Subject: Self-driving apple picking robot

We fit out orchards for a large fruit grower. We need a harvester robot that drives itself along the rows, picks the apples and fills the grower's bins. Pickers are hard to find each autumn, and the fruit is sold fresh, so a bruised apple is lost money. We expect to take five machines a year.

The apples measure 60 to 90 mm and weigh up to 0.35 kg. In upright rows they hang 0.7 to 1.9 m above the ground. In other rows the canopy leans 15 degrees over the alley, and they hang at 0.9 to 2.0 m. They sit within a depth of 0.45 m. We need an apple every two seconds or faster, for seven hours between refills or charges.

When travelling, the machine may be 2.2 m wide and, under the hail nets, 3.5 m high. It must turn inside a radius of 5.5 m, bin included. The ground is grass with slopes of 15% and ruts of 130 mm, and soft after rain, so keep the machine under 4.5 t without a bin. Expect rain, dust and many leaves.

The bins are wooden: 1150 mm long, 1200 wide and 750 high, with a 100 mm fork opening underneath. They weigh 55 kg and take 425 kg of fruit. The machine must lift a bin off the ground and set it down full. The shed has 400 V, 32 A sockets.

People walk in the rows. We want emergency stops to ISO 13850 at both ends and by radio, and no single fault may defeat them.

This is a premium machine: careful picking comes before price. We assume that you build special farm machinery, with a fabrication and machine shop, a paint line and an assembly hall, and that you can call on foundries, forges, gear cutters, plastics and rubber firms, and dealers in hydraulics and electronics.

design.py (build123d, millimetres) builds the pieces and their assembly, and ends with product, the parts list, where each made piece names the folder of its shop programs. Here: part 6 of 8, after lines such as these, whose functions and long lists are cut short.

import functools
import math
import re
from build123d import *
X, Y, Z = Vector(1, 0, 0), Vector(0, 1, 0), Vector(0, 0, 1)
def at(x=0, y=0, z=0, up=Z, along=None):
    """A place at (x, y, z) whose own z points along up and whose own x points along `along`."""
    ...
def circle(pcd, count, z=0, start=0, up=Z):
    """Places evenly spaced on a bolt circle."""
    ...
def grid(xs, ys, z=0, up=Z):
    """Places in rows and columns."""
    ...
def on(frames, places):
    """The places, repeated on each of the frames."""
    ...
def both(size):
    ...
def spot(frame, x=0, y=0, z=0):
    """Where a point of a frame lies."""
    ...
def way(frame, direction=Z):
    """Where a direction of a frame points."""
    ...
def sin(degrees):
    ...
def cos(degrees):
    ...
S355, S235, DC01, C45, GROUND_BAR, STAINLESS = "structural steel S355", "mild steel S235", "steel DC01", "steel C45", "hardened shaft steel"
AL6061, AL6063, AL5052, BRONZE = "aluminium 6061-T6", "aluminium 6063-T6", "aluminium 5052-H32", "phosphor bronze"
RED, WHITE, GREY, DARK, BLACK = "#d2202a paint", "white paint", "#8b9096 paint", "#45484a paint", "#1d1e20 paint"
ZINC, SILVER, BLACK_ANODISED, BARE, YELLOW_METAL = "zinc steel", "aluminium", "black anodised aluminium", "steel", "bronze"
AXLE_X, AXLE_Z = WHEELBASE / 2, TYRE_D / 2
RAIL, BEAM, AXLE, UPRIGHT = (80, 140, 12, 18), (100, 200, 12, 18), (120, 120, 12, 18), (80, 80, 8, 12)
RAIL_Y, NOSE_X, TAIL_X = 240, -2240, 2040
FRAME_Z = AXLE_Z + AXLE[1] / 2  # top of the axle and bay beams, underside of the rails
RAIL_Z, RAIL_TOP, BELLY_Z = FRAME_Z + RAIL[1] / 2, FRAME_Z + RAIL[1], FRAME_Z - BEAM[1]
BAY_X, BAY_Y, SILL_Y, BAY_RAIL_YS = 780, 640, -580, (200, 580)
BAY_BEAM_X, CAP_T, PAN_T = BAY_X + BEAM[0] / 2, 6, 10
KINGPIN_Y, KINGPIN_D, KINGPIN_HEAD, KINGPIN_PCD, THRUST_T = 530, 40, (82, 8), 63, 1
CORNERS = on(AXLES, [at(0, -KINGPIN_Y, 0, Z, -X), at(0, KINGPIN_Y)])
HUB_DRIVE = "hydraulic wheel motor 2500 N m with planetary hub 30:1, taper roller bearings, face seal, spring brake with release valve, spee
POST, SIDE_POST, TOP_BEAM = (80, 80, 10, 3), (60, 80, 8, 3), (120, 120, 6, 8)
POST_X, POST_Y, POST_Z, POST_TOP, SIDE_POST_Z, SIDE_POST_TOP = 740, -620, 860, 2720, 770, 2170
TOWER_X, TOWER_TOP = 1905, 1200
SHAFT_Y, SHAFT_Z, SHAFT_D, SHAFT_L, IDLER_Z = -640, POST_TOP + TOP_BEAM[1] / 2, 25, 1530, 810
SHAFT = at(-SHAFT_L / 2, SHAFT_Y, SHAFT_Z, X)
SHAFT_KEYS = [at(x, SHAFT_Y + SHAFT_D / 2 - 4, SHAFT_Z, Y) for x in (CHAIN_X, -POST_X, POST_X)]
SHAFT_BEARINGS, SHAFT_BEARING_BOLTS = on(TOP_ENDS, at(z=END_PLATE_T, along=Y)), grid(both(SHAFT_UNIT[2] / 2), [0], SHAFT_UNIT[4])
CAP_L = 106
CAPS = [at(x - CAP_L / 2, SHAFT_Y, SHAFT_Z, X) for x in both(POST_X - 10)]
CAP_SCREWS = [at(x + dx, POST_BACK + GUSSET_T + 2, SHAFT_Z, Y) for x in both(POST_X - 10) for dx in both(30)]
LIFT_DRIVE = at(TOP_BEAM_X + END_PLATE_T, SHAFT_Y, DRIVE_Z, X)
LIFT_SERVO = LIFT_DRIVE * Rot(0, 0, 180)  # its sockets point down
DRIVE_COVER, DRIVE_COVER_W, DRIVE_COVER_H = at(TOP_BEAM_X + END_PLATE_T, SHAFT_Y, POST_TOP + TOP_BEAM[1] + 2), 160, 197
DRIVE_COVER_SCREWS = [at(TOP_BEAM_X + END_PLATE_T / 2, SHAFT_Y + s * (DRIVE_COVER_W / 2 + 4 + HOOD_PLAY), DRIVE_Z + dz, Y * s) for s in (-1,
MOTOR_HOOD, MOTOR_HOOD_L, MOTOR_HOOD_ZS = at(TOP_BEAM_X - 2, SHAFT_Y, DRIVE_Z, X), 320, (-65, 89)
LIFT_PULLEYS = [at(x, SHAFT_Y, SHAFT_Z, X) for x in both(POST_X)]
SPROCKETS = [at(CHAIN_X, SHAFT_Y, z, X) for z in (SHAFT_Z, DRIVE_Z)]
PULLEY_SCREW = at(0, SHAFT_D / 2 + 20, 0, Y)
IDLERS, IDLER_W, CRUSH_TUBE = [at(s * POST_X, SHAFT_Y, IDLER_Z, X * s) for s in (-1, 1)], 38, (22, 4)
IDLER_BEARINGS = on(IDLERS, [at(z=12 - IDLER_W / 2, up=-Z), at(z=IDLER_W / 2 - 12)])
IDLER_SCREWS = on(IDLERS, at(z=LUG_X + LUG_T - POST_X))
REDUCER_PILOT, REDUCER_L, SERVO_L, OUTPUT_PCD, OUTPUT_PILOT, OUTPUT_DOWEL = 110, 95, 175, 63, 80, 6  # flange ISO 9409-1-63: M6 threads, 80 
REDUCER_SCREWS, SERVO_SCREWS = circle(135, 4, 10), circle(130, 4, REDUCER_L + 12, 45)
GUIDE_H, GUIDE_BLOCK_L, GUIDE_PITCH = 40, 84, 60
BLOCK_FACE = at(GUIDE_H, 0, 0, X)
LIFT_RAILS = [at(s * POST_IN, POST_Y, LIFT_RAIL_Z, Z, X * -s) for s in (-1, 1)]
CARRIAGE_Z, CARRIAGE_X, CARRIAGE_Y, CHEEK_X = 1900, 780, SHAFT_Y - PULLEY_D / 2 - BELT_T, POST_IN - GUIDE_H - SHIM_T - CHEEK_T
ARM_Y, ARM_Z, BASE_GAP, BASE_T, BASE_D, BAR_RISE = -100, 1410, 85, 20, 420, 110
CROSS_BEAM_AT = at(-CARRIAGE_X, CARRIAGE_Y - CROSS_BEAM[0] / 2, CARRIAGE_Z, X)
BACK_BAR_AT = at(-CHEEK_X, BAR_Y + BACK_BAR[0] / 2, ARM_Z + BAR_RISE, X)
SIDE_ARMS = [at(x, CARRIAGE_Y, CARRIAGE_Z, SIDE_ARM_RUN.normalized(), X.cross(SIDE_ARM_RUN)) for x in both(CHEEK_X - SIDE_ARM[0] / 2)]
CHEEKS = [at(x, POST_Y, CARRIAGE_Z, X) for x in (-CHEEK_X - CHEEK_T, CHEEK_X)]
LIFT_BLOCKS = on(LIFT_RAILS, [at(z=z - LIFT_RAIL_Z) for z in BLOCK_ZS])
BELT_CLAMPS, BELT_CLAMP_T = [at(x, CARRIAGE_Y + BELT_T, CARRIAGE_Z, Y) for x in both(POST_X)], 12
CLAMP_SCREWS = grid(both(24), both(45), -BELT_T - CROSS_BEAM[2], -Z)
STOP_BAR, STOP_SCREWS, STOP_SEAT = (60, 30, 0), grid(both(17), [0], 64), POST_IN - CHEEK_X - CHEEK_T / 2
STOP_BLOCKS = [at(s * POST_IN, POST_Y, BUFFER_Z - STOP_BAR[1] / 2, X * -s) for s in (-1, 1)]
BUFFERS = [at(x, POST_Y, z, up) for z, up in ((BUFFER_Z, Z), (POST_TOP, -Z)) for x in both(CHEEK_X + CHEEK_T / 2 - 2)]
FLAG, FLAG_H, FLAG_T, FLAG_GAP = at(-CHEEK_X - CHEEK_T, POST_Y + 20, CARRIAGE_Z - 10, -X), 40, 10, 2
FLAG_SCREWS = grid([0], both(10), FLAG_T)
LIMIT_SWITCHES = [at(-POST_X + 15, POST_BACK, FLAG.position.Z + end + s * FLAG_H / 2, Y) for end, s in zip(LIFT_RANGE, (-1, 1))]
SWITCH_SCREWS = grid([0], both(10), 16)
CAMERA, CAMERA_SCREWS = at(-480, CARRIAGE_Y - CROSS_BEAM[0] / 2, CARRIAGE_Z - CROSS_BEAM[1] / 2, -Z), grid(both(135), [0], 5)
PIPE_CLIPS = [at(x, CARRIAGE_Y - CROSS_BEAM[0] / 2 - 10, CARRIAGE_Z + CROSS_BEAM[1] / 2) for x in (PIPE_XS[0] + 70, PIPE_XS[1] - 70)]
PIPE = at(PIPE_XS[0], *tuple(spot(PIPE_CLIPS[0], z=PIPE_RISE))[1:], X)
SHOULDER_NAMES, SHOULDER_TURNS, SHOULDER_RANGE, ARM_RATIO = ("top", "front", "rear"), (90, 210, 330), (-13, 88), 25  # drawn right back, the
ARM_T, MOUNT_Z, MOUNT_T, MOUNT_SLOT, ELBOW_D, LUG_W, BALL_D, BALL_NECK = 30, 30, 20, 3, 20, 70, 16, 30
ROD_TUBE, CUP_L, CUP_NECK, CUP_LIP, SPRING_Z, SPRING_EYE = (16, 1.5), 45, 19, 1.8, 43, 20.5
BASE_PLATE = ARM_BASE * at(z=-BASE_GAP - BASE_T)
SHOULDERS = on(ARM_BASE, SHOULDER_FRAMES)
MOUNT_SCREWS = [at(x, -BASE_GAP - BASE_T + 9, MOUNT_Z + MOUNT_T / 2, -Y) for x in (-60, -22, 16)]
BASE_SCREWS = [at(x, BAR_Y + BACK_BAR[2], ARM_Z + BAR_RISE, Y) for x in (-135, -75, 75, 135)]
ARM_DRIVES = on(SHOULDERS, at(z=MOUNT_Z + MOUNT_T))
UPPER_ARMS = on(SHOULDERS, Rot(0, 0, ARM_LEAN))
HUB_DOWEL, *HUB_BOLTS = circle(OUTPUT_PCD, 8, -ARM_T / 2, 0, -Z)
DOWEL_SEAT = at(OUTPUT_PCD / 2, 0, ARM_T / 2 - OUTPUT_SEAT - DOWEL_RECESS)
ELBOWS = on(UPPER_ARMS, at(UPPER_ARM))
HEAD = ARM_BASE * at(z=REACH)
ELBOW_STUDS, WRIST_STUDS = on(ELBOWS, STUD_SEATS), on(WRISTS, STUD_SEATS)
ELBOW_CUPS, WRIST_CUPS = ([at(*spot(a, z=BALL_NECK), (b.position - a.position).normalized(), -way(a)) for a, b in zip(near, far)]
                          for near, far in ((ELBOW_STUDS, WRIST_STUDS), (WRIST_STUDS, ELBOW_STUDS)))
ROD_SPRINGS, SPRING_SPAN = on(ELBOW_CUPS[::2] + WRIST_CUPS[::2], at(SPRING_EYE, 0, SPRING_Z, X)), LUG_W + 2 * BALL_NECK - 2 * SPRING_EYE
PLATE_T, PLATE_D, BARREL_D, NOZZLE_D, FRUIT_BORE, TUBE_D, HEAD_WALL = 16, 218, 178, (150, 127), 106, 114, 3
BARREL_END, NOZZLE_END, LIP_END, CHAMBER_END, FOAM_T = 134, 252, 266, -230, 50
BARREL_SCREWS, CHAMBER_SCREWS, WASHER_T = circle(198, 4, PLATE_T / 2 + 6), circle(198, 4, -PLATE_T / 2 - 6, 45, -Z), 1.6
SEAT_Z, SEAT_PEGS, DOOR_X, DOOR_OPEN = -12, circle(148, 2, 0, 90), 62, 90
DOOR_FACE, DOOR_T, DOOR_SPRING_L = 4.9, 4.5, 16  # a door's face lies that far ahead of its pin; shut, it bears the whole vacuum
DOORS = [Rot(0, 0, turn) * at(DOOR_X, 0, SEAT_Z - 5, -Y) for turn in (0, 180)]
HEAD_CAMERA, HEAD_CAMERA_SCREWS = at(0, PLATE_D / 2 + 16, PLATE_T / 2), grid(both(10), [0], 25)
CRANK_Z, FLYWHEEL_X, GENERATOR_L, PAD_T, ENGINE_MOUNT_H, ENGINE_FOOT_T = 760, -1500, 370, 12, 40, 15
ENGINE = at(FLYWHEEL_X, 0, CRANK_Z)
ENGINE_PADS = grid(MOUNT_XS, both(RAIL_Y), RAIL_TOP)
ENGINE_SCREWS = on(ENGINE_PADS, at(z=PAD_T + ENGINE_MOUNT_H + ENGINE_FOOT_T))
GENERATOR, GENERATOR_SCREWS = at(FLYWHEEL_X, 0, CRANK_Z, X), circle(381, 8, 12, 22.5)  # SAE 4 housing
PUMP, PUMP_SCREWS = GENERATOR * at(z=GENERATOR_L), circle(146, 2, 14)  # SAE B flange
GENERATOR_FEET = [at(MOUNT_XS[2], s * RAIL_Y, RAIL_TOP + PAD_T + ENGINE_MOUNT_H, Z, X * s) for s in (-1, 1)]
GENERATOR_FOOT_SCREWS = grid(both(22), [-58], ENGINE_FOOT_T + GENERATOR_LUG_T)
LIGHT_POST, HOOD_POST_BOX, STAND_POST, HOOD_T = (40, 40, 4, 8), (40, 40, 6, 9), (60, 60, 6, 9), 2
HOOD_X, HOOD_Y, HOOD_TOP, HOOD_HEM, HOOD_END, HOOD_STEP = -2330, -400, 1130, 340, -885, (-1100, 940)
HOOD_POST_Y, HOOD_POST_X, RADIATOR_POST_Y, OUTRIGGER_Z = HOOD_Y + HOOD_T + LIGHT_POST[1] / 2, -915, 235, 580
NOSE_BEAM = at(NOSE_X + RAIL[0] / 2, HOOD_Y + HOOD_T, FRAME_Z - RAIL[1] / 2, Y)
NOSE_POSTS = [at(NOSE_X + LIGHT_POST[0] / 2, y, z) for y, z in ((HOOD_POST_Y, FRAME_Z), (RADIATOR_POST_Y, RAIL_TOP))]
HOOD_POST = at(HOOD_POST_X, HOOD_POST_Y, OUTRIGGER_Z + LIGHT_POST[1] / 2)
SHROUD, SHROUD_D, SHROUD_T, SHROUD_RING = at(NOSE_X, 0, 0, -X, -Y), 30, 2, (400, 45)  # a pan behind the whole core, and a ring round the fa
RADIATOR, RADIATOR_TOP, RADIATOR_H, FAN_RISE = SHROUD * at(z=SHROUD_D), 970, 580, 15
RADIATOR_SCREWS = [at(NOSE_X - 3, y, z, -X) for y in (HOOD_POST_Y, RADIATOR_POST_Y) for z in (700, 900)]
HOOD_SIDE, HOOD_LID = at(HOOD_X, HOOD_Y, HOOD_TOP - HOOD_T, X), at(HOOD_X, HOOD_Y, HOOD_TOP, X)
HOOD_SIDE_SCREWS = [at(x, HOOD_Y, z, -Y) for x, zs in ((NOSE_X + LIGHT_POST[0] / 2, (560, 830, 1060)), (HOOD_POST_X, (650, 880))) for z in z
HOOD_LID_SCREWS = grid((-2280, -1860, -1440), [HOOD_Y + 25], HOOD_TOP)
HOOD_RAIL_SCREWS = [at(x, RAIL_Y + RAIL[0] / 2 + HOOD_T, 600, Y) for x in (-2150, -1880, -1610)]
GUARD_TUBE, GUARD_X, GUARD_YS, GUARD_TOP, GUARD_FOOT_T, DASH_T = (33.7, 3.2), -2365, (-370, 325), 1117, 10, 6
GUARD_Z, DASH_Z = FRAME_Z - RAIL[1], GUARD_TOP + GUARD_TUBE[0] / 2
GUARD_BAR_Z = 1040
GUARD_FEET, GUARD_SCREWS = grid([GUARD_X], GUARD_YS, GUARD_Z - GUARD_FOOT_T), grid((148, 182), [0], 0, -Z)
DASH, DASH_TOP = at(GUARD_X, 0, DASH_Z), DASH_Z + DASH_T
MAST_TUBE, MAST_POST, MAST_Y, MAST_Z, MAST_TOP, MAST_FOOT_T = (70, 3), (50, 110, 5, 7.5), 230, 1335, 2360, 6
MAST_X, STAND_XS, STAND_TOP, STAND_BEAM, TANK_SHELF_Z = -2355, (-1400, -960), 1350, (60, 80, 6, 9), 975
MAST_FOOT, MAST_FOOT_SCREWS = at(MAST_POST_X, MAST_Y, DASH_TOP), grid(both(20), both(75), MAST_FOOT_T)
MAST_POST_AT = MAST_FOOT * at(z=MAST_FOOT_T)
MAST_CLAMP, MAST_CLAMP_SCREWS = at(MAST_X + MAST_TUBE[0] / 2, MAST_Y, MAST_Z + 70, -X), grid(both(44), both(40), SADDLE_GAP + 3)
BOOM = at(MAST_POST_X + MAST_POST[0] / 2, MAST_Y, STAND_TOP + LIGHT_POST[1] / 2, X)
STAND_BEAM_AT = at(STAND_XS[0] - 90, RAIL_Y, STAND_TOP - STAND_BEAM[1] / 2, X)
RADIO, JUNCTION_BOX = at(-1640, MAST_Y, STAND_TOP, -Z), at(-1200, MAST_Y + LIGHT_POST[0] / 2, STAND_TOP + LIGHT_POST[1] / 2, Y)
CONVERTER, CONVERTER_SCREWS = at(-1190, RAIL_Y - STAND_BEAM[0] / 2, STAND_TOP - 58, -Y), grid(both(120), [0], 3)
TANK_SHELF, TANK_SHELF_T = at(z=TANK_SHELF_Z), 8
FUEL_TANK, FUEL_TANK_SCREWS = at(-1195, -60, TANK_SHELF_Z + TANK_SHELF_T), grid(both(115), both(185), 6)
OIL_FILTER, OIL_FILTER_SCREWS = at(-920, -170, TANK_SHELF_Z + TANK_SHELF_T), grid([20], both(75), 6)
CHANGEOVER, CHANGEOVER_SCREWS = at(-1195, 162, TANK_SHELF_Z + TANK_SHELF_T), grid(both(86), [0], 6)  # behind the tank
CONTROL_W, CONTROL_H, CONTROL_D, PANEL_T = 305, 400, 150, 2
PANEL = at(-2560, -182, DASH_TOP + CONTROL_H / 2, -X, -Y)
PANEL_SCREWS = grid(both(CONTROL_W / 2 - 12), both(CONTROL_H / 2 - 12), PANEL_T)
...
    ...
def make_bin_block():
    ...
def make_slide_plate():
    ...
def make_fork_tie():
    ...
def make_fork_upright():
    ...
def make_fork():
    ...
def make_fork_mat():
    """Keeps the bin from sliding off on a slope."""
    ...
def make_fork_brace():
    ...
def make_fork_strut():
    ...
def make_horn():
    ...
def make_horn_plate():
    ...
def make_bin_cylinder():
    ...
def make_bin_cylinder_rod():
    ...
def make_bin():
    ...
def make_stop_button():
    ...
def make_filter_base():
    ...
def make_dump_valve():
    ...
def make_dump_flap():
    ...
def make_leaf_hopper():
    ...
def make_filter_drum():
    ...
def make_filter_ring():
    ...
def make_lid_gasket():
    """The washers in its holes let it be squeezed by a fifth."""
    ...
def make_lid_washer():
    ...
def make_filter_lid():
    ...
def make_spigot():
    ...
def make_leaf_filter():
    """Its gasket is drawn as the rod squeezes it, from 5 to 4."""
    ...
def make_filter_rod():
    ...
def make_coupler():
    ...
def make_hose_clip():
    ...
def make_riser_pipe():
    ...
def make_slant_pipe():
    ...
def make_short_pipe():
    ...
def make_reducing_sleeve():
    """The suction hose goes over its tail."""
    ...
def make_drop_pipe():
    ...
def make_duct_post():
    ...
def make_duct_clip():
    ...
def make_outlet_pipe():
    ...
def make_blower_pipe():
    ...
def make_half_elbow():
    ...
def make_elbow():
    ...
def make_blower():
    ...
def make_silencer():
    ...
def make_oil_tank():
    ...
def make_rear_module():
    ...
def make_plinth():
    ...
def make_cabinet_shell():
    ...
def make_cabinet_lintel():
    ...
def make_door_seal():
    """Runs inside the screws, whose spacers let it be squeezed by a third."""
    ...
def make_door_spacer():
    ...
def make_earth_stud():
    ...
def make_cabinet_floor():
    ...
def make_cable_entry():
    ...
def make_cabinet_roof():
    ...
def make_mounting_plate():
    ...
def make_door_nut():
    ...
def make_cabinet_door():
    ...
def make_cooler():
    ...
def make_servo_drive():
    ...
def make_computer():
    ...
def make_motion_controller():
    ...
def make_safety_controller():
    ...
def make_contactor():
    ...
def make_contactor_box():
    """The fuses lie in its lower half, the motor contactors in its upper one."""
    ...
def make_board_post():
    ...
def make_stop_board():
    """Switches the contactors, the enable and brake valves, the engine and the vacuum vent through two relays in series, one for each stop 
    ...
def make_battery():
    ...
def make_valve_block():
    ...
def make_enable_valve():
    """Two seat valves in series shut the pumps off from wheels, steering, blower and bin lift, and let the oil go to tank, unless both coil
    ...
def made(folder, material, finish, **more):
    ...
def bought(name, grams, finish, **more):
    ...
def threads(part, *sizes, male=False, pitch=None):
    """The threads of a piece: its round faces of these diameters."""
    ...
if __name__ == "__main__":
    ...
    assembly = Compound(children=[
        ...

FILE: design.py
        *[place * make_shaft_bearing_ring() for place in SHAFT_BEARINGS],  # Shaft bearing ring
        *[place * fastener("Shaft bearing screw") for place in on(SHAFT_BEARINGS, SHAFT_BEARING_BOLTS)],  # Shaft bearing screw
        SHAFT * make_lift_shaft(),  # Lift shaft-1
        *[place * make_shaft_key() for place in SHAFT_KEYS],  # Shaft key
        *[place * make_lift_pulley() for place in LIFT_PULLEYS],  # Lift pulley
        *[place * make_sprocket() for place in SPROCKETS],  # Sprocket
        *[place * fastener("Pulley screw") for place in on(LIFT_PULLEYS + SPROCKETS, PULLEY_SCREW)],  # Pulley screw
        SPROCKETS[0] * make_drive_chain(),  # Drive chain-1
        *[place * make_lift_belt() for place in [at(x, SHAFT_Y, IDLER_Z, X) for x in both(POST_X)]],  # Lift belt
        *[place * make_idler() for place in IDLERS],  # Idler
        *[place * make_idler_outer_ring() for place in IDLER_BEARINGS],  # Idler outer ring
        *[place * make_idler_inner_ring() for place in IDLER_BEARINGS],  # Idler inner ring
        *[place * make_idler_pin() for place in IDLERS],  # Idler pin
        *[place * make_bearing_spacer() for place in on(IDLERS, at(z=12 - IDLER_W / 2))],  # Bearing spacer
        *[place * make_crush_tube() for place in on(IDLERS, at(z=POST[0] / 2 + SIDE_POST[2]))],  # Crush tube
        *[place * make_idler_spacer() for place in IDLERS],  # Idler spacer
        *[place * fastener("Idler screw") for place in IDLER_SCREWS],  # Idler screw
        *[place * make_pulley_cap() for place in CAPS],  # Pulley cap
        *[place * make_cap_lid() for place in [CAPS[0] * at(z=-2), CAPS[1] * at(z=CAP_L)]],  # Cap lid
        *[place * fastener("Cap screw") for place in CAP_SCREWS],  # Cap screw
        LIFT_DRIVE * make_lift_reducer(),  # Lift reducer-1
        LIFT_DRIVE * make_lift_reducer_input(),  # Lift reducer input-1
        LIFT_DRIVE * make_lift_reducer_output(),  # Lift reducer output-1
        *[place * make_arm_reducer() for place in ARM_DRIVES],  # Arm reducer
        *[place * make_arm_reducer_input() for place in ARM_DRIVES],  # Arm reducer input
        *[place * make_arm_reducer_output() for place in on(UPPER_ARMS, at(z=MOUNT_Z + MOUNT_T))],  # Arm reducer output
        *[place * make_servo() for place in [*ARM_DRIVES, LIFT_SERVO]],  # Servo
        *[place * make_servo_rotor() for place in [*ARM_DRIVES, LIFT_DRIVE]],  # Servo rotor
        *[place * fastener("Servo screw") for place in on([*ARM_DRIVES, LIFT_DRIVE], SERVO_SCREWS)],  # Servo screw
        DRIVE_COVER * make_drive_cover(),  # Drive cover-1
        DRIVE_COVER * at(z=DRIVE_COVER_H) * make_drive_cover_lid(),  # Drive cover lid-1
        MOTOR_HOOD * make_motor_hood(),  # Motor hood-1
        *[place * fastener("Drive cover screw") for place in DRIVE_COVER_SCREWS],  # Drive cover screw
        *[place * make_lift_rail() for place in LIFT_RAILS],  # Lift rail
        *[place * make_lift_block() for place in LIFT_BLOCKS],  # Lift block
        *[place * make_block_shim() for place in on(LIFT_BLOCKS + BIN_BLOCKS + FILLER_BLOCKS, BLOCK_FACE)],  # Block shim
        *[place * make_stop_block() for place in STOP_BLOCKS + FILLER_STOPS],  # Stop block
        *[place * fastener("Stop screw") for place in on(STOP_BLOCKS + FILLER_STOPS, STOP_SCREWS)],  # Stop screw
        *[place * make_buffer() for place in BUFFERS + FILLER_BUFFERS],  # Buffer
        *[place * make_limit_switch() for place in LIMIT_SWITCHES],  # Limit switch
        *[place * fastener("Switch screw") for place in on(LIMIT_SWITCHES, SWITCH_SCREWS)],  # Switch screw
        CROSS_BEAM_AT * make_cross_beam(),  # Cross beam-1
        *[place * make_side_arm() for place in SIDE_ARMS],  # Side arm
        BACK_BAR_AT * make_back_bar(),  # Back bar-1
        *[place * make_cheek() for place in CHEEKS],  # Cheek
        at(LOOP_XS[1], CARRIAGE_Y, CHAIN_CLAMP_Z, Y) * make_chain_bracket(),  # Chain bracket-1
        *[place * make_chain_clamp() for place in CHAIN_CLAMPS],  # Chain clamp
        FLAG * make_flag(),  # Flag-1
        *[place * fastener("Flag screw") for place in on(FLAG, FLAG_SCREWS)],  # Flag screw
        *[place * make_belt_clamp() for place in BELT_CLAMPS],  # Belt clamp
        *[place * fastener("Clamp screw") for place in on(BELT_CLAMPS, CLAMP_SCREWS)],  # Clamp screw
        *[place * make_camera() for place in (CAMERA, REAR_CAMERA)],  # Camera
        *[place * make_bin_camera() for place in BIN_CAMERAS],  # Bin camera
        *[place * make_pipe_clip() for place in PIPE_CLIPS],  # Pipe clip
        PIPE * make_carriage_pipe(),  # Carriage pipe-1
        BASE_PLATE * make_arm_base(),  # Arm base-1
        *[place * fastener("Base screw") for place in BASE_SCREWS],  # Base screw
        *[place * make_shoulder_mount() for place in on(SHOULDERS, at(z=MOUNT_Z))],  # Shoulder mount
        *[place * fastener("Mount screw") for place in on(SHOULDERS, MOUNT_SCREWS)],  # Mount screw
        *[place * make_upper_arm() for place in UPPER_ARMS],  # Upper arm
        *[place * make_arm_dowel() for place in on(UPPER_ARMS, DOWEL_SEAT)],  # Arm dowel
        *[place * fastener("Arm screw") for place in on(UPPER_ARMS, HUB_BOLTS)],  # Arm screw
        *[place * make_elbow_pin() for place in ELBOWS],  # Elbow pin
        *[place * make_ball_stud() for place in ELBOW_STUDS + WRIST_STUDS],  # Ball stud
        *[place * make_ball_cup() for place in ELBOW_CUPS + WRIST_CUPS],  # Ball cup
        *[place * make_forearm_rod() for place in on(ELBOW_CUPS, at(z=CUP_L))],  # Forearm rod
        *[place * make_rod_spring() for place in ROD_SPRINGS],  # Rod spring
        HEAD * make_moving_plate(),  # Moving plate-1
        HEAD * make_inner_tube(),  # Inner tube-1
        *[place * make_door() for place in on(HEAD, DOORS)],  # Door
        *[place * make_door_pad() for place in on(on(HEAD, DOORS), at(-DOOR_X, DOOR_FACE, 0, Y))],  # Door pad
        *[place * make_door_pin() for place in on(on(HEAD, DOORS), at(z=-35))],  # Door pin
        *[place * make_door_spring() for place in on(HEAD, DOORS)],  # Door spring
        HEAD * make_barrel(),  # Barrel-1
        HEAD * make_nozzle(),  # Nozzle-1
        HEAD * make_nozzle_liner(),  # Nozzle liner-1
        HEAD * make_lip(),  # Lip-1
        HEAD * make_band_clamp(),  # Band clamp-1
        HEAD * make_chamber(),  # Chamber-1
        HEAD * at(z=CHAMBER_END + HEAD_WALL) * make_catch_foam(),  # Catch foam-1
        *[place * make_wide_washer() for place in on(HEAD, BARREL_SCREWS + CHAMBER_SCREWS) + on(EJECTOR, EJECTOR_SCREWS)],  # Wide washer
        HEAD * HEAD_CAMERA * make_head_camera(),  # Head camera-1
        *[place * fastener("Head camera screw") for place in on(HEAD * HEAD_CAMERA, HEAD_CAMERA_SCREWS)],  # Head camera screw
        NOSE_BEAM * make_nose_beam(),  # Nose beam-1
        NOSE_POSTS[0] * make_nose_post(),  # Nose post-1
        NOSE_POSTS[1] * make_radiator_post(),  # Radiator post-1
        at(HOOD_POST_X, HOOD_Y + HOOD_T, OUTRIGGER_Z, Y) * make_outrigger(),  # Outrigger-1
        HOOD_POST * make_hood_post(),  # Hood post-1
        *[place * make_engine_pad() for place in ENGINE_PADS],  # Engine pad
        *[place * make_stand_leg() for place in grid(STAND_XS, [RAIL_Y], RAIL_TOP)],  # Stand leg
        *[place * make_shelf_leg() for place in grid(STAND_XS, [-RAIL_Y], RAIL_TOP)],  # Shelf leg
        STAND_BEAM_AT * make_stand_beam(),  # Stand beam-1
        TANK_SHELF * make_tank_shelf(),  # Tank shelf-1
        *[place * make_engine_mount() for place in on(ENGINE_PADS, at(z=PAD_T))],  # Engine mount
        ENGINE * make_engine(),  # Engine-1
        *[place * fastener("Engine screw") for place in ENGINE_SCREWS],  # Engine screw
        GENERATOR * make_generator(),  # Generator-1
        *[place * make_generator_foot() for place in GENERATOR_FEET],  # Generator foot
        *[place * fastener("Generator screw") for place in on(GENERATOR, GENERATOR_SCREWS) + on(GENERATOR_FEET, GENERATOR_FOOT_SCREWS)],  # Generator screw
        PUMP * make_pumps(),  # Pumps-1
        *[place * fastener("Pump screw") for place in on(PUMP, PUMP_SCREWS)],  # Pump screw
        RADIATOR * make_radiator(),  # Radiator-1
        SHROUD * make_fan_shroud(),  # Fan shroud-1
        *[place * fastener("Radiator screw") for place in RADIATOR_SCREWS],  # Radiator screw
        FUEL_TANK * make_fuel_tank(),  # Fuel tank-1
        BELLY_TANK * make_belly_tank(),  # Belly tank-1
        *[place * fastener("Belly tank screw") for place in on(BELLY_TANK, BELLY_TANK_SCREWS)],  # Belly tank screw
        OIL_FILTER * make_oil_filter(),  # Oil filter-1
        HOOD_SIDE * make_hood_side(),  # Hood side-1
        *[place * make_hood_nut() for place in on(HOOD_LID_SCREWS, at(z=-2 * HOOD_T, up=-Z))],  # Hood nut
        HOOD_LID * make_hood_lid(),  # Hood lid-1
        *[place * fastener("Hood screw") for place in HOOD_SIDE_SCREWS + HOOD_LID_SCREWS + HOOD_RAIL_SCREWS + RISE_GUARD_SCREWS],  # Hood screw
        *[place * make_guard_upright() for place in [at(GUARD_X, y, GUARD_Z, Z, Y * s) for y, s in zip(GUARD_YS, (-1, 1))]],  # Guard upright
        at(GUARD_X, GUARD_YS[0], GUARD_TOP, Y, Z) * make_guard_rail(),  # Guard rail-1
        at(GUARD_X + GUARD_TUBE[0] / 2, 0, GUARD_BAR_Z, X) * make_guard_bar(),  # Guard bar-1
        *[place * make_guard_foot() for place in GUARD_FEET],  # Guard foot
        *[place * fastener("Guard screw") for place in on(GUARD_FEET, GUARD_SCREWS)],  # Guard screw
        DASH * make_dash(),  # Dash-1
        BOX_PLATE * make_box_plate(),  # Box plate-1

        MAST_FOOT * make_mast_foot(),  # Mast foot-1
        MAST_POST_AT * make_mast_post(),  # Mast post-1
        BOOM * make_boom(),  # Boom-1
        at(MAST_X, MAST_Y, MAST_Z) * make_mast(),  # Mast-1
        at(MAST_X, MAST_Y, MAST_TOP) * make_mast_plug(),  # Mast plug-1
        MAST_CLAMP * make_mast_clamp(),  # Mast clamp-1
        *[place * fastener("Mast clamp screw") for place in on(MAST_CLAMP, MAST_CLAMP_SCREWS)],  # Mast clamp screw
        RADIO * make_radio(),  # Radio-1
        JUNCTION_BOX * make_junction_box(),  # Junction box-1
        CONVERTER * make_converter(),  # Converter-1
        CHANGEOVER * make_changeover(),  # Changeover-1
        PANEL * make_control_case(),  # Control case-1
        PANEL * make_terminal_strip(),  # Terminal strip-1
        PANEL * make_control_panel(),  # Control panel-1
        *[place * fastener("Panel screw") for place in on(PANEL, PANEL_SCREWS)],  # Panel screw
        PANEL * CONTROLLER * make_engine_controller(),  # Engine controller-1
        PANEL * RECEIVER * make_radio_stop(),  # Radio stop-1
        *[place * fastener("Device screw") for place in on(PANEL, DEVICE_SCREWS + TERMINAL_SCREWS)],  # Device screw
        *[place * make_socket() for place in on(PANEL, SOCKETS)],  # Socket
        *[place * make_button() for place in on(PANEL, BUTTONS)],  # Button
        *[place * make_panel_nut() for place in on(on(PANEL, SOCKETS + BUTTONS), at(z=-PANEL_T, up=-Z))],  # Panel nut
        *[place * make_breaker() for place in on(PANEL, BREAKERS)],  # Breaker
        *[place * make_rocker() for place in on(PANEL, ROCKERS)],  # Rocker
        PANEL * TOGGLE * make_toggle(),  # Toggle-1
        PANEL * PANEL_PLUG * make_panel_plug(),  # Panel plug-1
        *[place * make_switch_nut() for place in on(PANEL, [*BREAKERS, TOGGLE, PANEL_PLUG * at(z=-PANEL_T, up=-Z)])],  # Switch nut
        TOWER_BRACKET * make_tower_bracket(),  # Tower bracket-1
        TOWER_BRACKET * at(-60, 0, 5) * make_signal_tower(),  # Signal tower-1
        LIDAR * make_lidar(),  # Lidar-1
        LAMP * make_work_lamp(),  # Work lamp-1
        POWER_BOX * make_power_box(),  # Power box-1
        BAY_DECK * make_bay_deck(),  # Bay deck-1
        REAR_DECK * make_rear_deck(),  # Rear deck-1
        at(BIN_POST_X, -POST_PLATE_Y, RAIL_Z, Y) * make_tail_beam(),  # Tail beam-1
        at(TOWER_X, -POST_PLATE_Y, TOWER_TOP + UPRIGHT[1] / 2, Y) * make_tower_beam(),  # Tower beam-1
        *[place * make_post_plate() for place in POST_PLATES],  # Post plate
        BIN_RAM * at(z=-RAM_PAD_T) * make_ram_pad(),  # Ram pad-1
        at(TOWER_X, JIB_Y, TOWER_BEAM_TOP, JIB_RUN.normalized(), Y.cross(JIB_RUN)) * make_jib_strut(),  # Jib strut-1
        at(JIB_KNEE_X - 50, JIB_Y, JIB_Z, X) * make_jib(),  # Jib-1
        JIB_PLATE * make_jib_plate(),  # Jib plate-1
        PINION_DRIVE * at(z=-8) * make_pinion_bracket(),  # Pinion bracket-1
        *[place * make_blower_leg() for place in grid([BAY_BEAM_X], BLOWER_LEG_YS, FRAME_Z)],  # Blower leg
        *[place * make_blower_arm() for place in [at(BAY_X, y, BLOWER_Z - UPRIGHT[1] / 2, X) for y in BLOWER_LEG_YS]],  # Blower arm
        BLOWER * at(z=-BLOWER_PLATE_T) * make_blower_plate(),  # Blower plate-1
        *[place * make_conveyor_foot() for place in CONVEYOR_FEET],  # Conveyor foot
        *[place * make_feed_side() for place in on(FEED, SIDE_PLATES)],  # Feed side
        EJECTOR * at(z=-SIDE_T) * make_ejector_stand(),  # Ejector stand-1
        BAFFLE * make_baffle_stand(),  # Baffle stand-1
        BAFFLE * at(11, BAFFLE_FOAM[0] / 2 - EJECTOR_RISE, 0, -Z, Y) * make_baffle_foam(),  # Baffle foam-1
        EJECTOR * make_ejector(),  # Ejector-1
        FAN * make_ejector_fan(),  # Ejector fan-1
        FEED_BED * make_feed_bed(),  # Feed bed-1
        FEED_BED * at(z=3) * make_bed_foam(),  # Bed foam-1
        *[place * make_side_foam() for place in SIDE_FOAMS],  # Side foam
        *[place * make_rise_side() for place in on(RISE_LEVEL, SIDE_PLATES)],  # Rise side
        RISE * at(0, DRUM_D / 2 - 3.5, 0, Y) * make_rise_bed(),  # Rise bed-1
        *[place * make_rise_guard() for place in RISE_GUARDS],  # Rise guard
        CHUTE * make_chute(),  # Chute-1
        CHUTE * at(z=3) * make_chute_pad(),  # Chute pad-1
        FLAP * make_brake_flap(),  # Brake flap-1
        *[place * make_drum() for place in DRUMS],  # Drum
        *[place * fastener("Drum screw") for place in on(DRUMS, at(0, STUB_D / 2 + 25, SET_SCREW_ZS[1], Y)) + [drum * at(0, STUB_D / 2 + 25 - 1.5 * flat, SET_SCREW_ZS[0], Y) for drum, flat in zip(DRUMS, (1, 0, 0, 1))]],  # Drum screw
        FEED * Rot(0, 0, -90) * make_feed_belt(),  # Feed belt-1
        RISE * Rot(0, 0, -90) * make_rise_belt(),  # Rise belt-1
        *[place * make_flange_bearing() for place in BEARING_FACES],  # Flange bearing
        *[place * make_flange_bearing_ring() for place in BEARING_FACES],  # Flange bearing ring
        *[place * make_stub_axle() for place in on(BEARING_FACES, at(z=-STUB_REACH))],  # Stub axle
        *[place * make_gearmotor() for place in MOTOR_FACES],  # Gearmotor
        *[place * make_gearmotor_shaft() for place in MOTOR_FACES],  # Gearmotor shaft
        *[place * fastener("Flange screw") for place in FLANGE_SCREWS],  # Flange screw
        CANOPY * make_canopy(),  # Canopy-1
        *[place * make_canopy_leg() for place in CANOPY_LEGS],  # Canopy leg
        *[place * fastener("Canopy screw") for place in on(CANOPY_LEGS, at(z=6)) + on(DOME, DOME_SCREWS)],  # Canopy screw
        DOME * make_antenna(),  # Antenna-1
        PUCK * make_radio_puck(),  # Radio puck-1
        BEACON * make_beacon(),  # Beacon-1
        WALL * make_wall_tray(),  # Wall tray-1
        WALL * at(z=-FOOT_T) * make_wall_foot(),  # Wall foot-1
        WALL * at(z=WALL_H) * make_wall_cap(),  # Wall cap-1
        *[place * make_foam_bar() for place in on(WALL, grid([BAR_PITCH * (k - 2.5) for k in range(6)], [-2 - BAR[1] / 2], BAR_Z))],  # Foam bar
        FILLER_MAST * make_filler_mast(),  # Filler mast-1
        FILLER_RAIL * make_filler_rail(),  # Filler rail-1
        *[place * make_filler_block() for place in FILLER_BLOCKS],  # Filler block
        LEVEL_SENSOR * make_level_sensor(),  # Level sensor-1
        *[place * fastener("Level sensor screw") for place in on(LEVEL_SENSOR, SWITCH_SCREWS)],  # Level sensor screw
        RACK * make_rack(),  # Rack-1
        *[place * fastener("Rack screw") for place in on(RACK, RACK_SCREWS)],  # Rack screw
        PINION_DRIVE * make_pinion(),  # Pinion-1
        PINION_DRIVE * MOTOR_KEYWAY * make_pinion_key(),  # Pinion key-1
        *[place * fastener("Hub set screw") for place in [PINION_DRIVE * at(0, STUB_D / 2 + 8.5, -19, Y), SPREADER_DRIVE * at(0, STUB_D / 2 + 8.5, -26, Y)]],  # Hub set screw
        FILLER * SIDE_PLATES[0] * make_filler_side(),  # Filler side-1
        FILLER * SIDE_PLATES[1] * make_filler_cover(),  # Filler cover-1
        FILLER * at(z=-CONVEYOR_W / 2) * make_front_shell(),  # Front shell-1
        FILLER * at(z=-CONVEYOR_W / 2) * make_back_shell(),  # Back shell-1
        FILLER * at(z=-FRUIT_BELT[0] / 2) * make_shell_liner(),  # Shell liner-1
        *[place * make_cross_plate() for place in (INLET, FLAP * at(z=FLAP_T))],  # Cross plate
        INLET * at(z=3) * make_inlet_cushion(),  # Inlet cushion-1
        *[place * make_tie_rod() for place in on(FILLER * at(z=-CONVEYOR_W / 2), TIE_RODS)],  # Tie rod
        *[place * fastener("Tie screw") for place in on(on(FILLER, TIE_RODS), FAR_FACE) + FILLER_SCREWS],  # Tie screw
        SPREADER_DRIVE * at(z=-8) * make_spreader_bracket(),  # Spreader bracket-1
        FILLER_WHEEL * make_wheel_hub(),  # Wheel hub-1
        *[place * fastener("Wheel set screw") for place in [FILLER_WHEEL * at(0, STUB_D / 2 + 12 - 1.5 * (z < 0), z, Y) for z in SET_SCREW_ZS]],  # Wheel set screw
        *[place * make_vane() for place in on(FILLER_WHEEL, VANES)],  # Vane
        *[place * make_screw_sleeve() for place in on(on(on(FILLER_WHEEL, VANES), VANE_SCREWS), at(z=-3 - SLEEVE_L)) + on(on(on(SPREADER_HUB, PADS), PAD_SCREWS), at(z=-4 - SLEEVE_L))],  # Screw sleeve
        *[place * make_vane_strip() for place in on(on(FILLER_WHEEL, VANES), at(z=SLEEVE_L))],  # Vane strip
        *[place * make_foam_pad() for place in FOAM_PADS],  # Foam pad
        *[place * make_pocket_cushion() for place in on(FILLER_WHEEL, circle(0, 4))],  # Pocket cushion
        *[place * fastener("Vane screw") for place in on(on(FILLER_WHEEL, VANES), VANE_SCREWS)],  # Vane screw
        SPREADER_HUB * make_spreader_hub(),  # Spreader hub-1
        *[place * make_spreader_pad() for place in on(SPREADER_HUB, PADS)],  # Spreader pad
        SPREADER_HUB * at(z=-SLEEVE_L - 4) * make_pad_clamp(),  # Pad clamp-1
        *[place * make_pad_cushion() for place in on(SPREADER_HUB, circle(0, 4) + circle(0, 4, -SLEEVE_L - 4 - PAD_FOAM_T))],  # Pad cushion
        *[place * fastener("Pad screw") for place in on(on(SPREADER_HUB, PADS), PAD_SCREWS)],  # Pad screw
        CURTAIN * make_curtain(),  # Curtain-1
        *[place * fastener("Curtain screw") for place in on(CURTAIN, CURTAIN_SCREWS)],  # Curtain screw
        *[place * make_bin_post() for place in BIN_POSTS],  # Bin post
        *[place * make_bin_rail() for place in BIN_RAILS],  # Bin rail
        *[place * make_bin_block() for place in BIN_BLOCKS],  # Bin block
        *[place * make_slide_plate() for place in SLIDE_PLATES],  # Slide plate
        *[place * make_fork_tie() for place in [at(TIE_X, FORK_UPRIGHT[1] / 2 - FORK_Y, z, Y) for z in TIE_ZS]],  # Fork tie
        *[place * make_fork_upright() for place in grid([FORK_X + FORK_UPRIGHT[0] / 2], both(FORK_Y), FORK_Z)],  # Fork upright
        *[place * make_fork() for place in [at(FORK_X, s * (FORK_IN + FORK[0] / 2), FORK_Z - FORK[1] / 2, X, Y * s) for s in (-1, 1)]],  # Fork
        *[place * make_fork_mat() for place in grid([BIN_X + 10], both(BIN_W / 2 - 20), FORK_Z)],  # Fork mat
        *[place * make_fork_brace() for place in BRACES],  # Fork brace
        *[place * make_fork_strut() for place in on(BRACES, at(LIGHT_POST[0] / 2, 0, STRUT_AT, X, Z))],  # Fork strut
        at(HORN_X, BIN_RAM.position.Y, HORN_Z) * make_horn(),  # Horn-1
        at(*tuple(BIN_RAM.position)[:2], BIN_RAM_TOP) * make_horn_plate(),  # Horn plate-1
        at(*tuple(BIN_RAM.position)[:2], BIN_RAM_TOP + 25) * fastener("Horn screw"),  # Horn screw-1
        BIN_RAM * make_bin_cylinder(),  # Bin cylinder-1
        BIN_RAM * make_bin_cylinder_rod(),  # Bin cylinder rod-1
        *[place * fastener("Bin cylinder screw") for place in on(BIN_RAM, BIN_RAM_SCREWS)],  # Bin cylinder screw
        at(BIN_X + 5 + BIN_L / 2, 0, BIN_Z) * make_bin(),  # Bin-1
        *[place * make_stop_button() for place in FRONT_STOPS + REAR_STOPS],  # Stop button
        FILTER * make_filter_base(),  # Filter base-1
        FILTER * make_dump_valve(),  # Dump valve-1
        FILTER * make_dump_flap(),  # Dump flap-1
        FILTER * at(z=FOOT_T) * make_leaf_hopper(),  # Leaf hopper-1
        FILTER * at(z=FOOT_T) * make_filter_drum(),  # Filter drum-1
        FILTER * at(z=FOOT_T + FILTER_H) * make_filter_ring(),  # Filter ring-1
        FILTER_SEAL * make_lid_gasket(),  # Lid gasket-1
        *[place * make_lid_washer() for place in on(on(FILTER_SEAL, LID_SCREWS), at(z=-FILTER_T))],  # Lid washer
        FILTER_LID * make_filter_lid(),  # Filter lid-1
        *[place * make_spigot() for place in on(FILTER_LID, SPIGOTS)],  # Spigot
        CARTRIDGE_AT * make_leaf_filter(),  # Leaf filter-1
        CARTRIDGE_AT * make_filter_rod(),  # Filter rod-1
        DUCT_POST * make_duct_post(),  # Duct post-1
        *[place * make_duct_clip() for place in DUCT_CLIPS],  # Duct clip
        *[place * make_coupler() for place in COUPLERS],  # Coupler
        *[place * make_hose_clip() for place in on(COUPLERS, [at(z=z) for z in both(20)])],  # Hose clip
        SUCTION_PIPES[0] * make_riser_pipe(),  # Riser pipe-1
        SUCTION_PIPES[1] * make_slant_pipe(),  # Slant pipe-1
        *[place * make_short_pipe() for place in SUCTION_PIPES[2::2]],  # Short pipe
        SUCTION_END * make_reducing_sleeve(),  # Reducing sleeve-1
        SUCTION_PIPES[3] * make_drop_pipe(),  # Drop pipe-1
        OUTLET_PIPES[0] * make_outlet_pipe(),  # Outlet pipe-1
        OUTLET_PIPES[1] * make_blower_pipe(),  # Blower pipe-1
        *[place * make_half_elbow() for place in [SUCTION_ELBOWS[k] for k in (0, 2, 3)]],  # Half elbow
        *[place * make_elbow() for place in [SUCTION_ELBOWS[1], *OUTLET_ELBOWS]],  # Elbow
        BLOWER * make_blower(),  # Blower-1
        *[place * fastener("Blower screw") for place in on(BLOWER, BLOWER_SCREWS)],  # Blower screw
        SILENCER * make_silencer(),  # Silencer-1
        *[place * fastener("Silencer screw") for place in on(SILENCER, SILENCER_SCREWS)],  # Silencer screw
        OIL_TANK * make_oil_tank(),  # Oil tank-1
        REAR_MODULE * make_rear_module(),  # Rear module-1
        PLINTH * make_plinth(),  # Plinth-1
        CABINET * make_cabinet_shell(),  # Cabinet shell-1
        *[place * make_cabinet_lintel() for place in on(DOOR_SEAT, grid([0], both(CABINET_H / 2 - CABINET_LIP / 2), -CABINET_T))],  # Cabinet lintel
        DOOR_SEAT * make_door_seal(),  # Door seal-1
        *[place * make_door_spacer() for place in on(on(CABINET, DOOR_SCREWS), at(z=-CABINET_T - SEAL_GAP))],  # Door spacer
        *[place * make_earth_stud() for place in EARTH_STUDS],  # Earth stud
        CABINET * at(z=-FLOOR_T) * make_cabinet_floor(),  # Cabinet floor-1
        CABINET * make_cable_entry(),  # Cable entry-1
        *[place * fastener("Cable entry screw") for place in on(CABINET, CABLE_ENTRY_SCREWS)],  # Cable entry screw
        CABINET * at(z=CABINET_H) * make_cabinet_roof(),  # Cabinet roof-1
        CABINET * GEAR_PLATE * make_mounting_plate(),  # Mounting plate-1
        *[place * make_door_nut() for place in on(on(CABINET, DOOR_SCREWS), at(z=-2 * CABINET_T - SEAL_GAP, up=-Z))],  # Door nut
        CABINET * CABINET_DOOR * make_cabinet_door(),  # Cabinet door-1
        COOLER * make_cooler(),  # Cooler-1
        *[place * fastener("Door screw") for place in on(CABINET, DOOR_SCREWS) + on(COOLER, COOLER_SCREWS) + on(CONTACTOR_BOX, SIDE_BOX_SCREWS)],  # Door screw
        *[place * make_servo_drive() for place in on(CABINET * GEAR_PLATE, SERVO_DRIVES)],  # Servo drive
        CABINET * GEAR_PLATE * COMPUTER * make_computer(),  # Computer-1
        CABINET * GEAR_PLATE * MOTION_CONTROLLER * make_motion_controller(),  # Motion controller-1
        CABINET * GEAR_PLATE * SAFETY_CONTROLLER * make_safety_controller(),  # Safety controller-1
        CABINET * GEAR_PLATE * CONTACTOR * make_contactor(),  # Contactor-1
        CONTACTOR_BOX * make_contactor_box(),  # Contactor box-1
        *[place * fastener("Gear screw") for place in on(CABINET * GEAR_PLATE, GEAR_SCREWS)],  # Gear screw

        *[place * make_board_post() for place in on(CABINET * GEAR_PLATE * BOARD, BOARD_HOLES)],  # Board post
        CABINET * GEAR_PLATE * BOARD * at(z=BOARD_POST_H) * make_stop_board(),  # Stop board-1
        *[place * fastener("Board screw") for place in on(CABINET * GEAR_PLATE * BOARD * at(z=BOARD_POST_H + BOARD_T), BOARD_HOLES)],  # Board screw
        BATTERY * make_battery(),  # Battery-1
        VALVE_BLOCK * make_valve_block(),  # Valve block-1
        ENABLE_VALVE * make_enable_valve(),  # Enable valve-1
        *[place * fastener("Enable valve screw") for place in on(ENABLE_VALVE, ENABLE_SCREWS)],  # Enable valve screw
        *[place * fastener("Screw M5x12") for places in SCREW_JOBS["Screw M5x12"].values() for place in places],  # Screw M5x12
        *[place * fastener("Screw M6x12") for places in SCREW_JOBS["Screw M6x12"].values() for place in places],  # Screw M6x12
        *[place * fastener("Screw M6x16") for places in SCREW_JOBS["Screw M6x16"].values() for place in places],  # Screw M6x16
        *[place * fastener("Screw M6x20") for places in SCREW_JOBS["Screw M6x20"].values() for place in places],  # Screw M6x20
        *[place * fastener("Screw M6x25") for places in SCREW_JOBS["Screw M6x25"].values() for place in places],  # Screw M6x25
        *[place * fastener("Screw M8x16") for places in SCREW_JOBS["Screw M8x16"].values() for place in places],  # Screw M8x16
        *[place * fastener("Screw M10x20") for places in SCREW_JOBS["Screw M10x20"].values() for place in places],  # Screw M10x20
    ])
    copies = {}
    for child in assembly.children:
        number = sum(name.rpartition("-")[0] == child.label for name in copies) + 1
        copies[f"{child.label}-{number}"] = child
    room = functools.cache(lambda name: copies[name].bounding_box(optimal=False))
    job_of = {f"{name}-{k}": job for name, jobs in SCREW_JOBS.items() for k, job in enumerate([job for job, places in jobs.items() for _ in places], 1)}

    def every(*names):
        """The copies of these pieces, or the screws of these jobs; a copy's own name stands for itself."""
        return [copy for name in names for copy in copies if name in (copy, copy.rpartition("-")[0], job_of.get(copy))]

    def share(k, count, *names):
        """The k-th of count equal shares of each piece's copies."""
        return [copy for some in map(every, names) for copy in some[k * len(some) // count:(k + 1) * len(some) // count]]

    def touch(a, b):
        apart = [*(room(a).min - room(b).max), *(room(b).min - room(a).max)]
        return a != b and max(apart) < 0.3 and copies[a].distance_to(copies[b]) < 0.3

    def joined(how, name, *others):
        """A join between each copy of a piece and each copy of the others that it touches."""
        return [[a, b, how] for a in every(name) for b in every(*others) if touch(a, b)]

    def welds(name, *others):
        return joined("weld", name, *others)

    def put(names, toward, travel=300, **more):
        """A step: the copies come from that side."""
        return {"put": [c for n in ([names] if isinstance(names, str) else names) for c in ([n] if n[0] == "@" else every(n))], "from": toward, "travel": travel, **more}

    def push(*names, toward=Z, travel=None, singly=False):
        """Steps for screws, pins and bushes, each along an axis of its own."""
        steps = {}
        for name in every(*names):
            direction = way(copies[name].location, toward)
            step = steps.setdefault((name if singly else job_of.get(name, name.rpartition("-")[0]), *(round(v, 2) for v in direction)), put([], direction, travel or round(room(name).diagonal) + 5))
            step["put"].append(name)
        return list(steps.values())

    def screw_rail(screws, blocks):
        """Steps for a guide rail's screws; a block is slid down the rail to reach the one under it."""
        steps = push(*screws, singly=True)
        for step in steps:
            over = [block for block in every(blocks) if (copies[block].position - copies[step["put"][0]].position).length < GUIDE_BLOCK_L / 2 + 8]
            pushed = [block for first in over for block in every(blocks) if (copies[first].position - Z * 100 - copies[block].position).length < GUIDE_BLOCK_L]
            step.update({"aside": {block: -Z * 100 for block in over + pushed}} if over else {})
        return steps

    def hinge(name, carrier, body, place, **more):
        """A hinge about a place's z."""
        return {"name": name, "type": "hinge", "on": carrier, "moves": body, "at": place.position, "axis": way(place), **more}

    def slide(name, carrier, body, place, travel, **more):
        return {**hinge(name, carrier, body, place, **more), "type": "slide", "range": travel}

    def cable(d, finish, *route):
        """A cable or hose along corners, which it rounds. A name in the route is the body that carries the corners after it."""
        body, corners = "chassis", []
        for stop in route:
            if isinstance(stop, str):
                body = stop
            else:
                corners.append((body, Vector(stop)))
        legs = [b[1] - a[1] for a, b in zip(corners, corners[1:])]
        through = [[*corners[0], legs[0].normalized()]]
        for k, ((body, corner), a, b) in enumerate(zip(corners[1:], legs, legs[1:])):
            room_for_it = min(a.length * (0.49 if k else 0.95), b.length * (0.49 if k < len(legs) - 2 else 0.95))
            bend = min(max(4 * d * math.tan(math.radians(a.get_angle(b) / 2)), d), room_for_it)
            through += [[body, corner - a.normalized() * bend, a.normalized()], [body, corner + b.normalized() * bend, b.normalized()]]
        return {"d": d, "finish": finish, "through": through + [[*corners[-1], legs[-1].normalized()]]}

    rods = [f"{name} forearm {k}" for name in SHOULDER_NAMES for k in (1, 2)]
    axle_bodies = ("front axle", "chassis")
    nipples, shims = every("Grease nipple"), every("Block shim")
    kingpin_nipples, track_nipples, pin_nipples, swing_nipple = nipples[:8], nipples[8:16], nipples[16:-1], nipples[-1]
    vane_pads, chute_cheeks = every("Foam pad")[:8], every("Foam pad")[8:]

    def socket(device, high, deep, x=0):
        """Where a plug sits on a case of the mounting plate."""
        return spot(CABINET * GEAR_PLATE * device, x, 14 - high / 2, deep - 8)

    def down(plug, z, x=None, y=SLOT_Y):
        """From a plug in the cabinet, down through its floor to z."""
        x = plug.X if x is None else x
        return [plug, (plug.X, 745, plug.Z), (x, 745, 840), (x, y, 790), (x, y, z)]

    def from_box(box, k, z):
        """From the k-th gland of a box on the cabinet's wall, down beside the cabinet to z."""
        gland, y = spot(box, -SIDE_BOX[0], 60 - 26 * k, 14 if box is FUSE_BOX else 34), 468 + 6 * k
        return gland, (gland.X, y, gland.Z), (gland.X, y, z)

    def to_rear(k, z):
        """The k-th cable along the lane behind the receiving belt at z, and on beside the rear rail."""
        return (-310, LANE_Y, z), (850, LANE_Y, z), (1000, 295, 620 - 20 * k), (1400, 295, 620 - 20 * k)

    def to_nose(k, plug, x):
        """The k-th lead from the cabinet, up behind the stand and forward beside the boom."""
        z, y = 642 + 10 * k, 406 + 10 * k
        return *down(plug, z, x, BACK_SLOT_Y), (x, 486, z), (-935, 486, z), (-935, y, 790), (-935, y, 1320), (-1450, y, 1320)

    def to_bin_camera(k, x):
        """From the computer to the foot of the tower."""
        z = 538 - 10 * k
        return *down(computer - X * (40 - 20 * k), z, x, BACK_SLOT_Y), (x, 450, z), (-400, 412, 542), (-305, 380 + 10 * k, 542), (850, 380 + 10 * k, 540), (1000, 304, 530 - 10 * k), (1330, 304, 530 - 10 * k), (1390, 378 + 9 * k, 635)

    def tank_neck(k):
        neck = Vector(TANK_NECK_X, BELLY_TANK.position.Y + TANK_NECK_YS[k], TANK_NECK_Z)
        return neck + Z * 230, neck

    def link(a, b, y=700):
        """A lead in the cabinet, from plug to plug."""
        return a, (a.X, y, a.Z), (b.X, y, b.Z), b

    def band(k, plug, top):
        """The k-th cable of the band that runs under the cabinet, across the bay and up the front post to top."""
        step, x = Vector(1, 1, 1) * BAND_STEP * k, -600 + 14 * k
        high = 590 + 12 * k  # across the bay the band stands on edge, against the ends of the front rails
        corners = [(-772, 440, high), (-772, -450 - step.Y, high), (-772, -450 - step.Y, 760), "frame", Vector(LOOP_XS[0], LOOP_Y, 960) + step, Vector(LOOP_XS[0], LOOP_Y, top) + step]
        return [*down(plug, 546 + step.Z, x), (x, 440 + step.Y, 546 + step.Z), *corners]

    def to_carriage(d, finish, k, plug, *onward):
        """A cable of the band that goes on through the cable chain to the back of the carriage."""
        step, foot, seat_in_chain = Vector(1, 1, 1) * BAND_STEP * k, LOOP_TOP - LOOP_R, Vector(cos(72 * k), sin(72 * k)) * 11
        up, back = Vector(LOOP_XS[0], LOOP_Y) + seat_in_chain, Vector(LOOP_XS[1] - seat_in_chain.X, LOOP_Y + seat_in_chain.Y)
        rising = cable(d, finish, *band(k, plug, 1600), up + Z * (CHAIN_CLAMP_Z - 70), up + Z * foot)
        falling = cable(d, finish, "carriage", back + Z * foot, back + Z * (CHAIN_CLAMP_Z - 70), Vector(-570, -400, 1700) + step, *onward)
        return {**rising, "through": rising["through"] + falling["through"]}

    def behind_bar(k):
        """Along the side arm, behind the back bar and forward through the arm's base."""
        x, z = 24 * cos(90 * k + 45), ARM_Z + 24 * sin(90 * k + 45)
        return (-570 + BAND_STEP * k, -60, 1450 - 14 * k), (-480, 50, 1440 - 14 * k), (x - 100, 60, z), (x, 60, z), (x, ARM_Y - 150 - 12 * k, z)

    def under_deck(s, k, row=0):
        """An oil hose from the front (-1) or rear (1) end of the valve block, under the deck and round the bay beam."""
        x, y, z = HOSE_SLOT_XS[s > 0] + 9 * s * (2 * row - 1), (700 + 24 * (k - 6) if row else 669 + 17 * k), 494 - 22 * k
        return spot(VALVE_BLOCK, 160 * s, y - VALVE_BLOCK.position.Y, 60 + 30 * row), (x, y, BAY_DECK_TOP + 60 + 30 * row), (x, y, z), (905 * s, y, z)

    def wheel_hose(s, side, k):
        body, z, level = f"{'rear' if s > 0 else 'front'} {'right' if side > 0 else 'left'} knuckle", AXLE_Z + 22 - 44 * (k // 2), 494 - 22 * k
        y = side * (KINGPIN_Y - 30)
        return cable(*OIL_HOSE, *under_deck(s, k), (905 * s, 240 * side, level), (1300 * s, 240 * side, level), body, (1340 * s, y, z), ((AXLE_X - 77) * s, y, z))

    def up_tower(k):
        x = REAR_MODULE.position.X + 20 * k
        return spot(REAR_MODULE, 20 * k, 60, 30), (x, 305, REAR_DECK_TOP + 30), (x, 305, 900), (1640 + 16 * k, 382, 1040)

    def filler_loop(k):
        """The k-th cable from conveyor to filler hangs in a loop that pays out the filler's stroke."""
        y, top = 400 + 15 * k, 1640 - 20 * k
        foot = top - FILLER_RANGE[1] / 2 - 120
        return (2400, y, top), (2400, y, foot), "filler", (2540, y + 40, foot), (2540, y + 40, top), (2640, y + 40, top)

    def through_gland(k, device, z, out=60):
        """From the back of a device on the control panel, out through a gland."""
        gland = PANEL * CONTROL_GLANDS[k]
        return spot(PANEL * device, z=z), spot(PANEL * device, z=-80), spot(gland, z=-45), spot(gland, z=22 + out)

    def motor_plug(face):
        return spot(face, 0, 215, 49), spot(face, 0, 270, 49)

    drive_plugs, computer, motion = [socket(place, 200, 170) for place in SERVO_DRIVES], socket(COMPUTER, 140, 130), socket(MOTION_CONTROLLER, 140, 90)
    safety, contactor = socket(SAFETY_CONTROLLER, 110, 100), socket(CONTACTOR, 110, 100)
    board_plug = lambda x, y: spot(CABINET * GEAR_PLATE * BOARD, x, y, BOARD_POST_H + BOARD_T)
    servo_plug = lambda drive: (spot(drive, 14, 150, REDUCER_L + SERVO_L - 55), spot(drive, 14, 78, REDUCER_L + SERVO_L - 55))
    front_box = spot(JUNCTION_BOX, 0, 0, 130)
    panel_terminals = [spot(device, z=-deep) for devices, deep in (([CONTROLLER, RECEIVER], 0), (ROCKERS, 17), (BREAKERS[::-2] + BREAKERS[::2], 32), (BUTTONS[::-1], 30),
                                                                            (SOCKETS[:3:-1], 22), ([TOGGLE], 24), (SOCKETS[:4], 22)) for device in devices]
    sensor_plug = lambda k: spot(CORNERS[k], 0, -30, 330)
    bin_camera_plug = lambda k: [spot(BIN_CAMERAS[k] * BIN_CAMERA_EYE, x) for x in (-95, -35)]

    product = {
        "name": "Self-driving vacuum apple harvester",
        "yearly": 5,
        "pieces": {
            "Front rail": made("front_rail", S355, RED),
            "Rear rail": made("rear_rail", S355, RED),
            "Bay beam": made("bay_beam", S355, RED),
            "Beam cap": made("beam_cap", S235, RED),
            "Sill": made("sill", S355, RED),
            "Bay rail": made("bay_rail", S355, RED),
            "Belly pan": made("belly_pan", S235, RED),
            "Axle beam": made("axle_beam", S355, RED),
            "Axle end": made("axle_end", S355, RED),
            "Axle gusset": made("axle_gusset", S355, RED),
            "Yoke plate": made("yoke_plate", S355, RED),
            "Yoke rib": made("yoke_rib", S355, RED),
            "Ram shelf": made("ram_shelf", S355, RED),
            "Bolster": made("bolster", S355, RED),
            "Axle hanger": made("axle_hanger", S355, RED),
            "Swing beam": made("swing_beam", S355, RED),
            "Swing sleeve": made("swing_sleeve", S355, RED),
            "Ram lug": made("ram_lug", S355, RED),
            "Swing bush": made("swing_bush", BRONZE, YELLOW_METAL),
            "Swing washer": bought("hardened thrust washer 50 x 78, a shim picked from 0.5 to 1.5 thick to leave 0.2 of end play", 22, BARE),
            "Swing pin": made("swing_pin", C45, BARE),
            "Knuckle plate": made("knuckle_plate", S355, BLACK),
            "Knuckle ear": made("knuckle_ear", S355, BLACK),
            "Ear rib": made("ear_rib", S355, BLACK),
            "Steering arm": made("steering_arm", S355, BLACK),
            "Kingpin bush": made("kingpin_bush", BRONZE, YELLOW_METAL),
            "Kingpin": made("kingpin", C45, BARE),
            "Thrust washer": bought("hardened thrust washer 40 x 60, picked from 0.5 to 1.5 thick to leave 0.2 of end play", 12, BARE),
            "Grease nipple": bought("angled grease nipple DIN 71412 C, M6", 7, ZINC, threads=threads(make_grease_nipple(), 6, male=True)),
            "Hub case": bought(HUB_DRIVE, 34000, DARK, threads=threads(make_hub_case(), 12)),
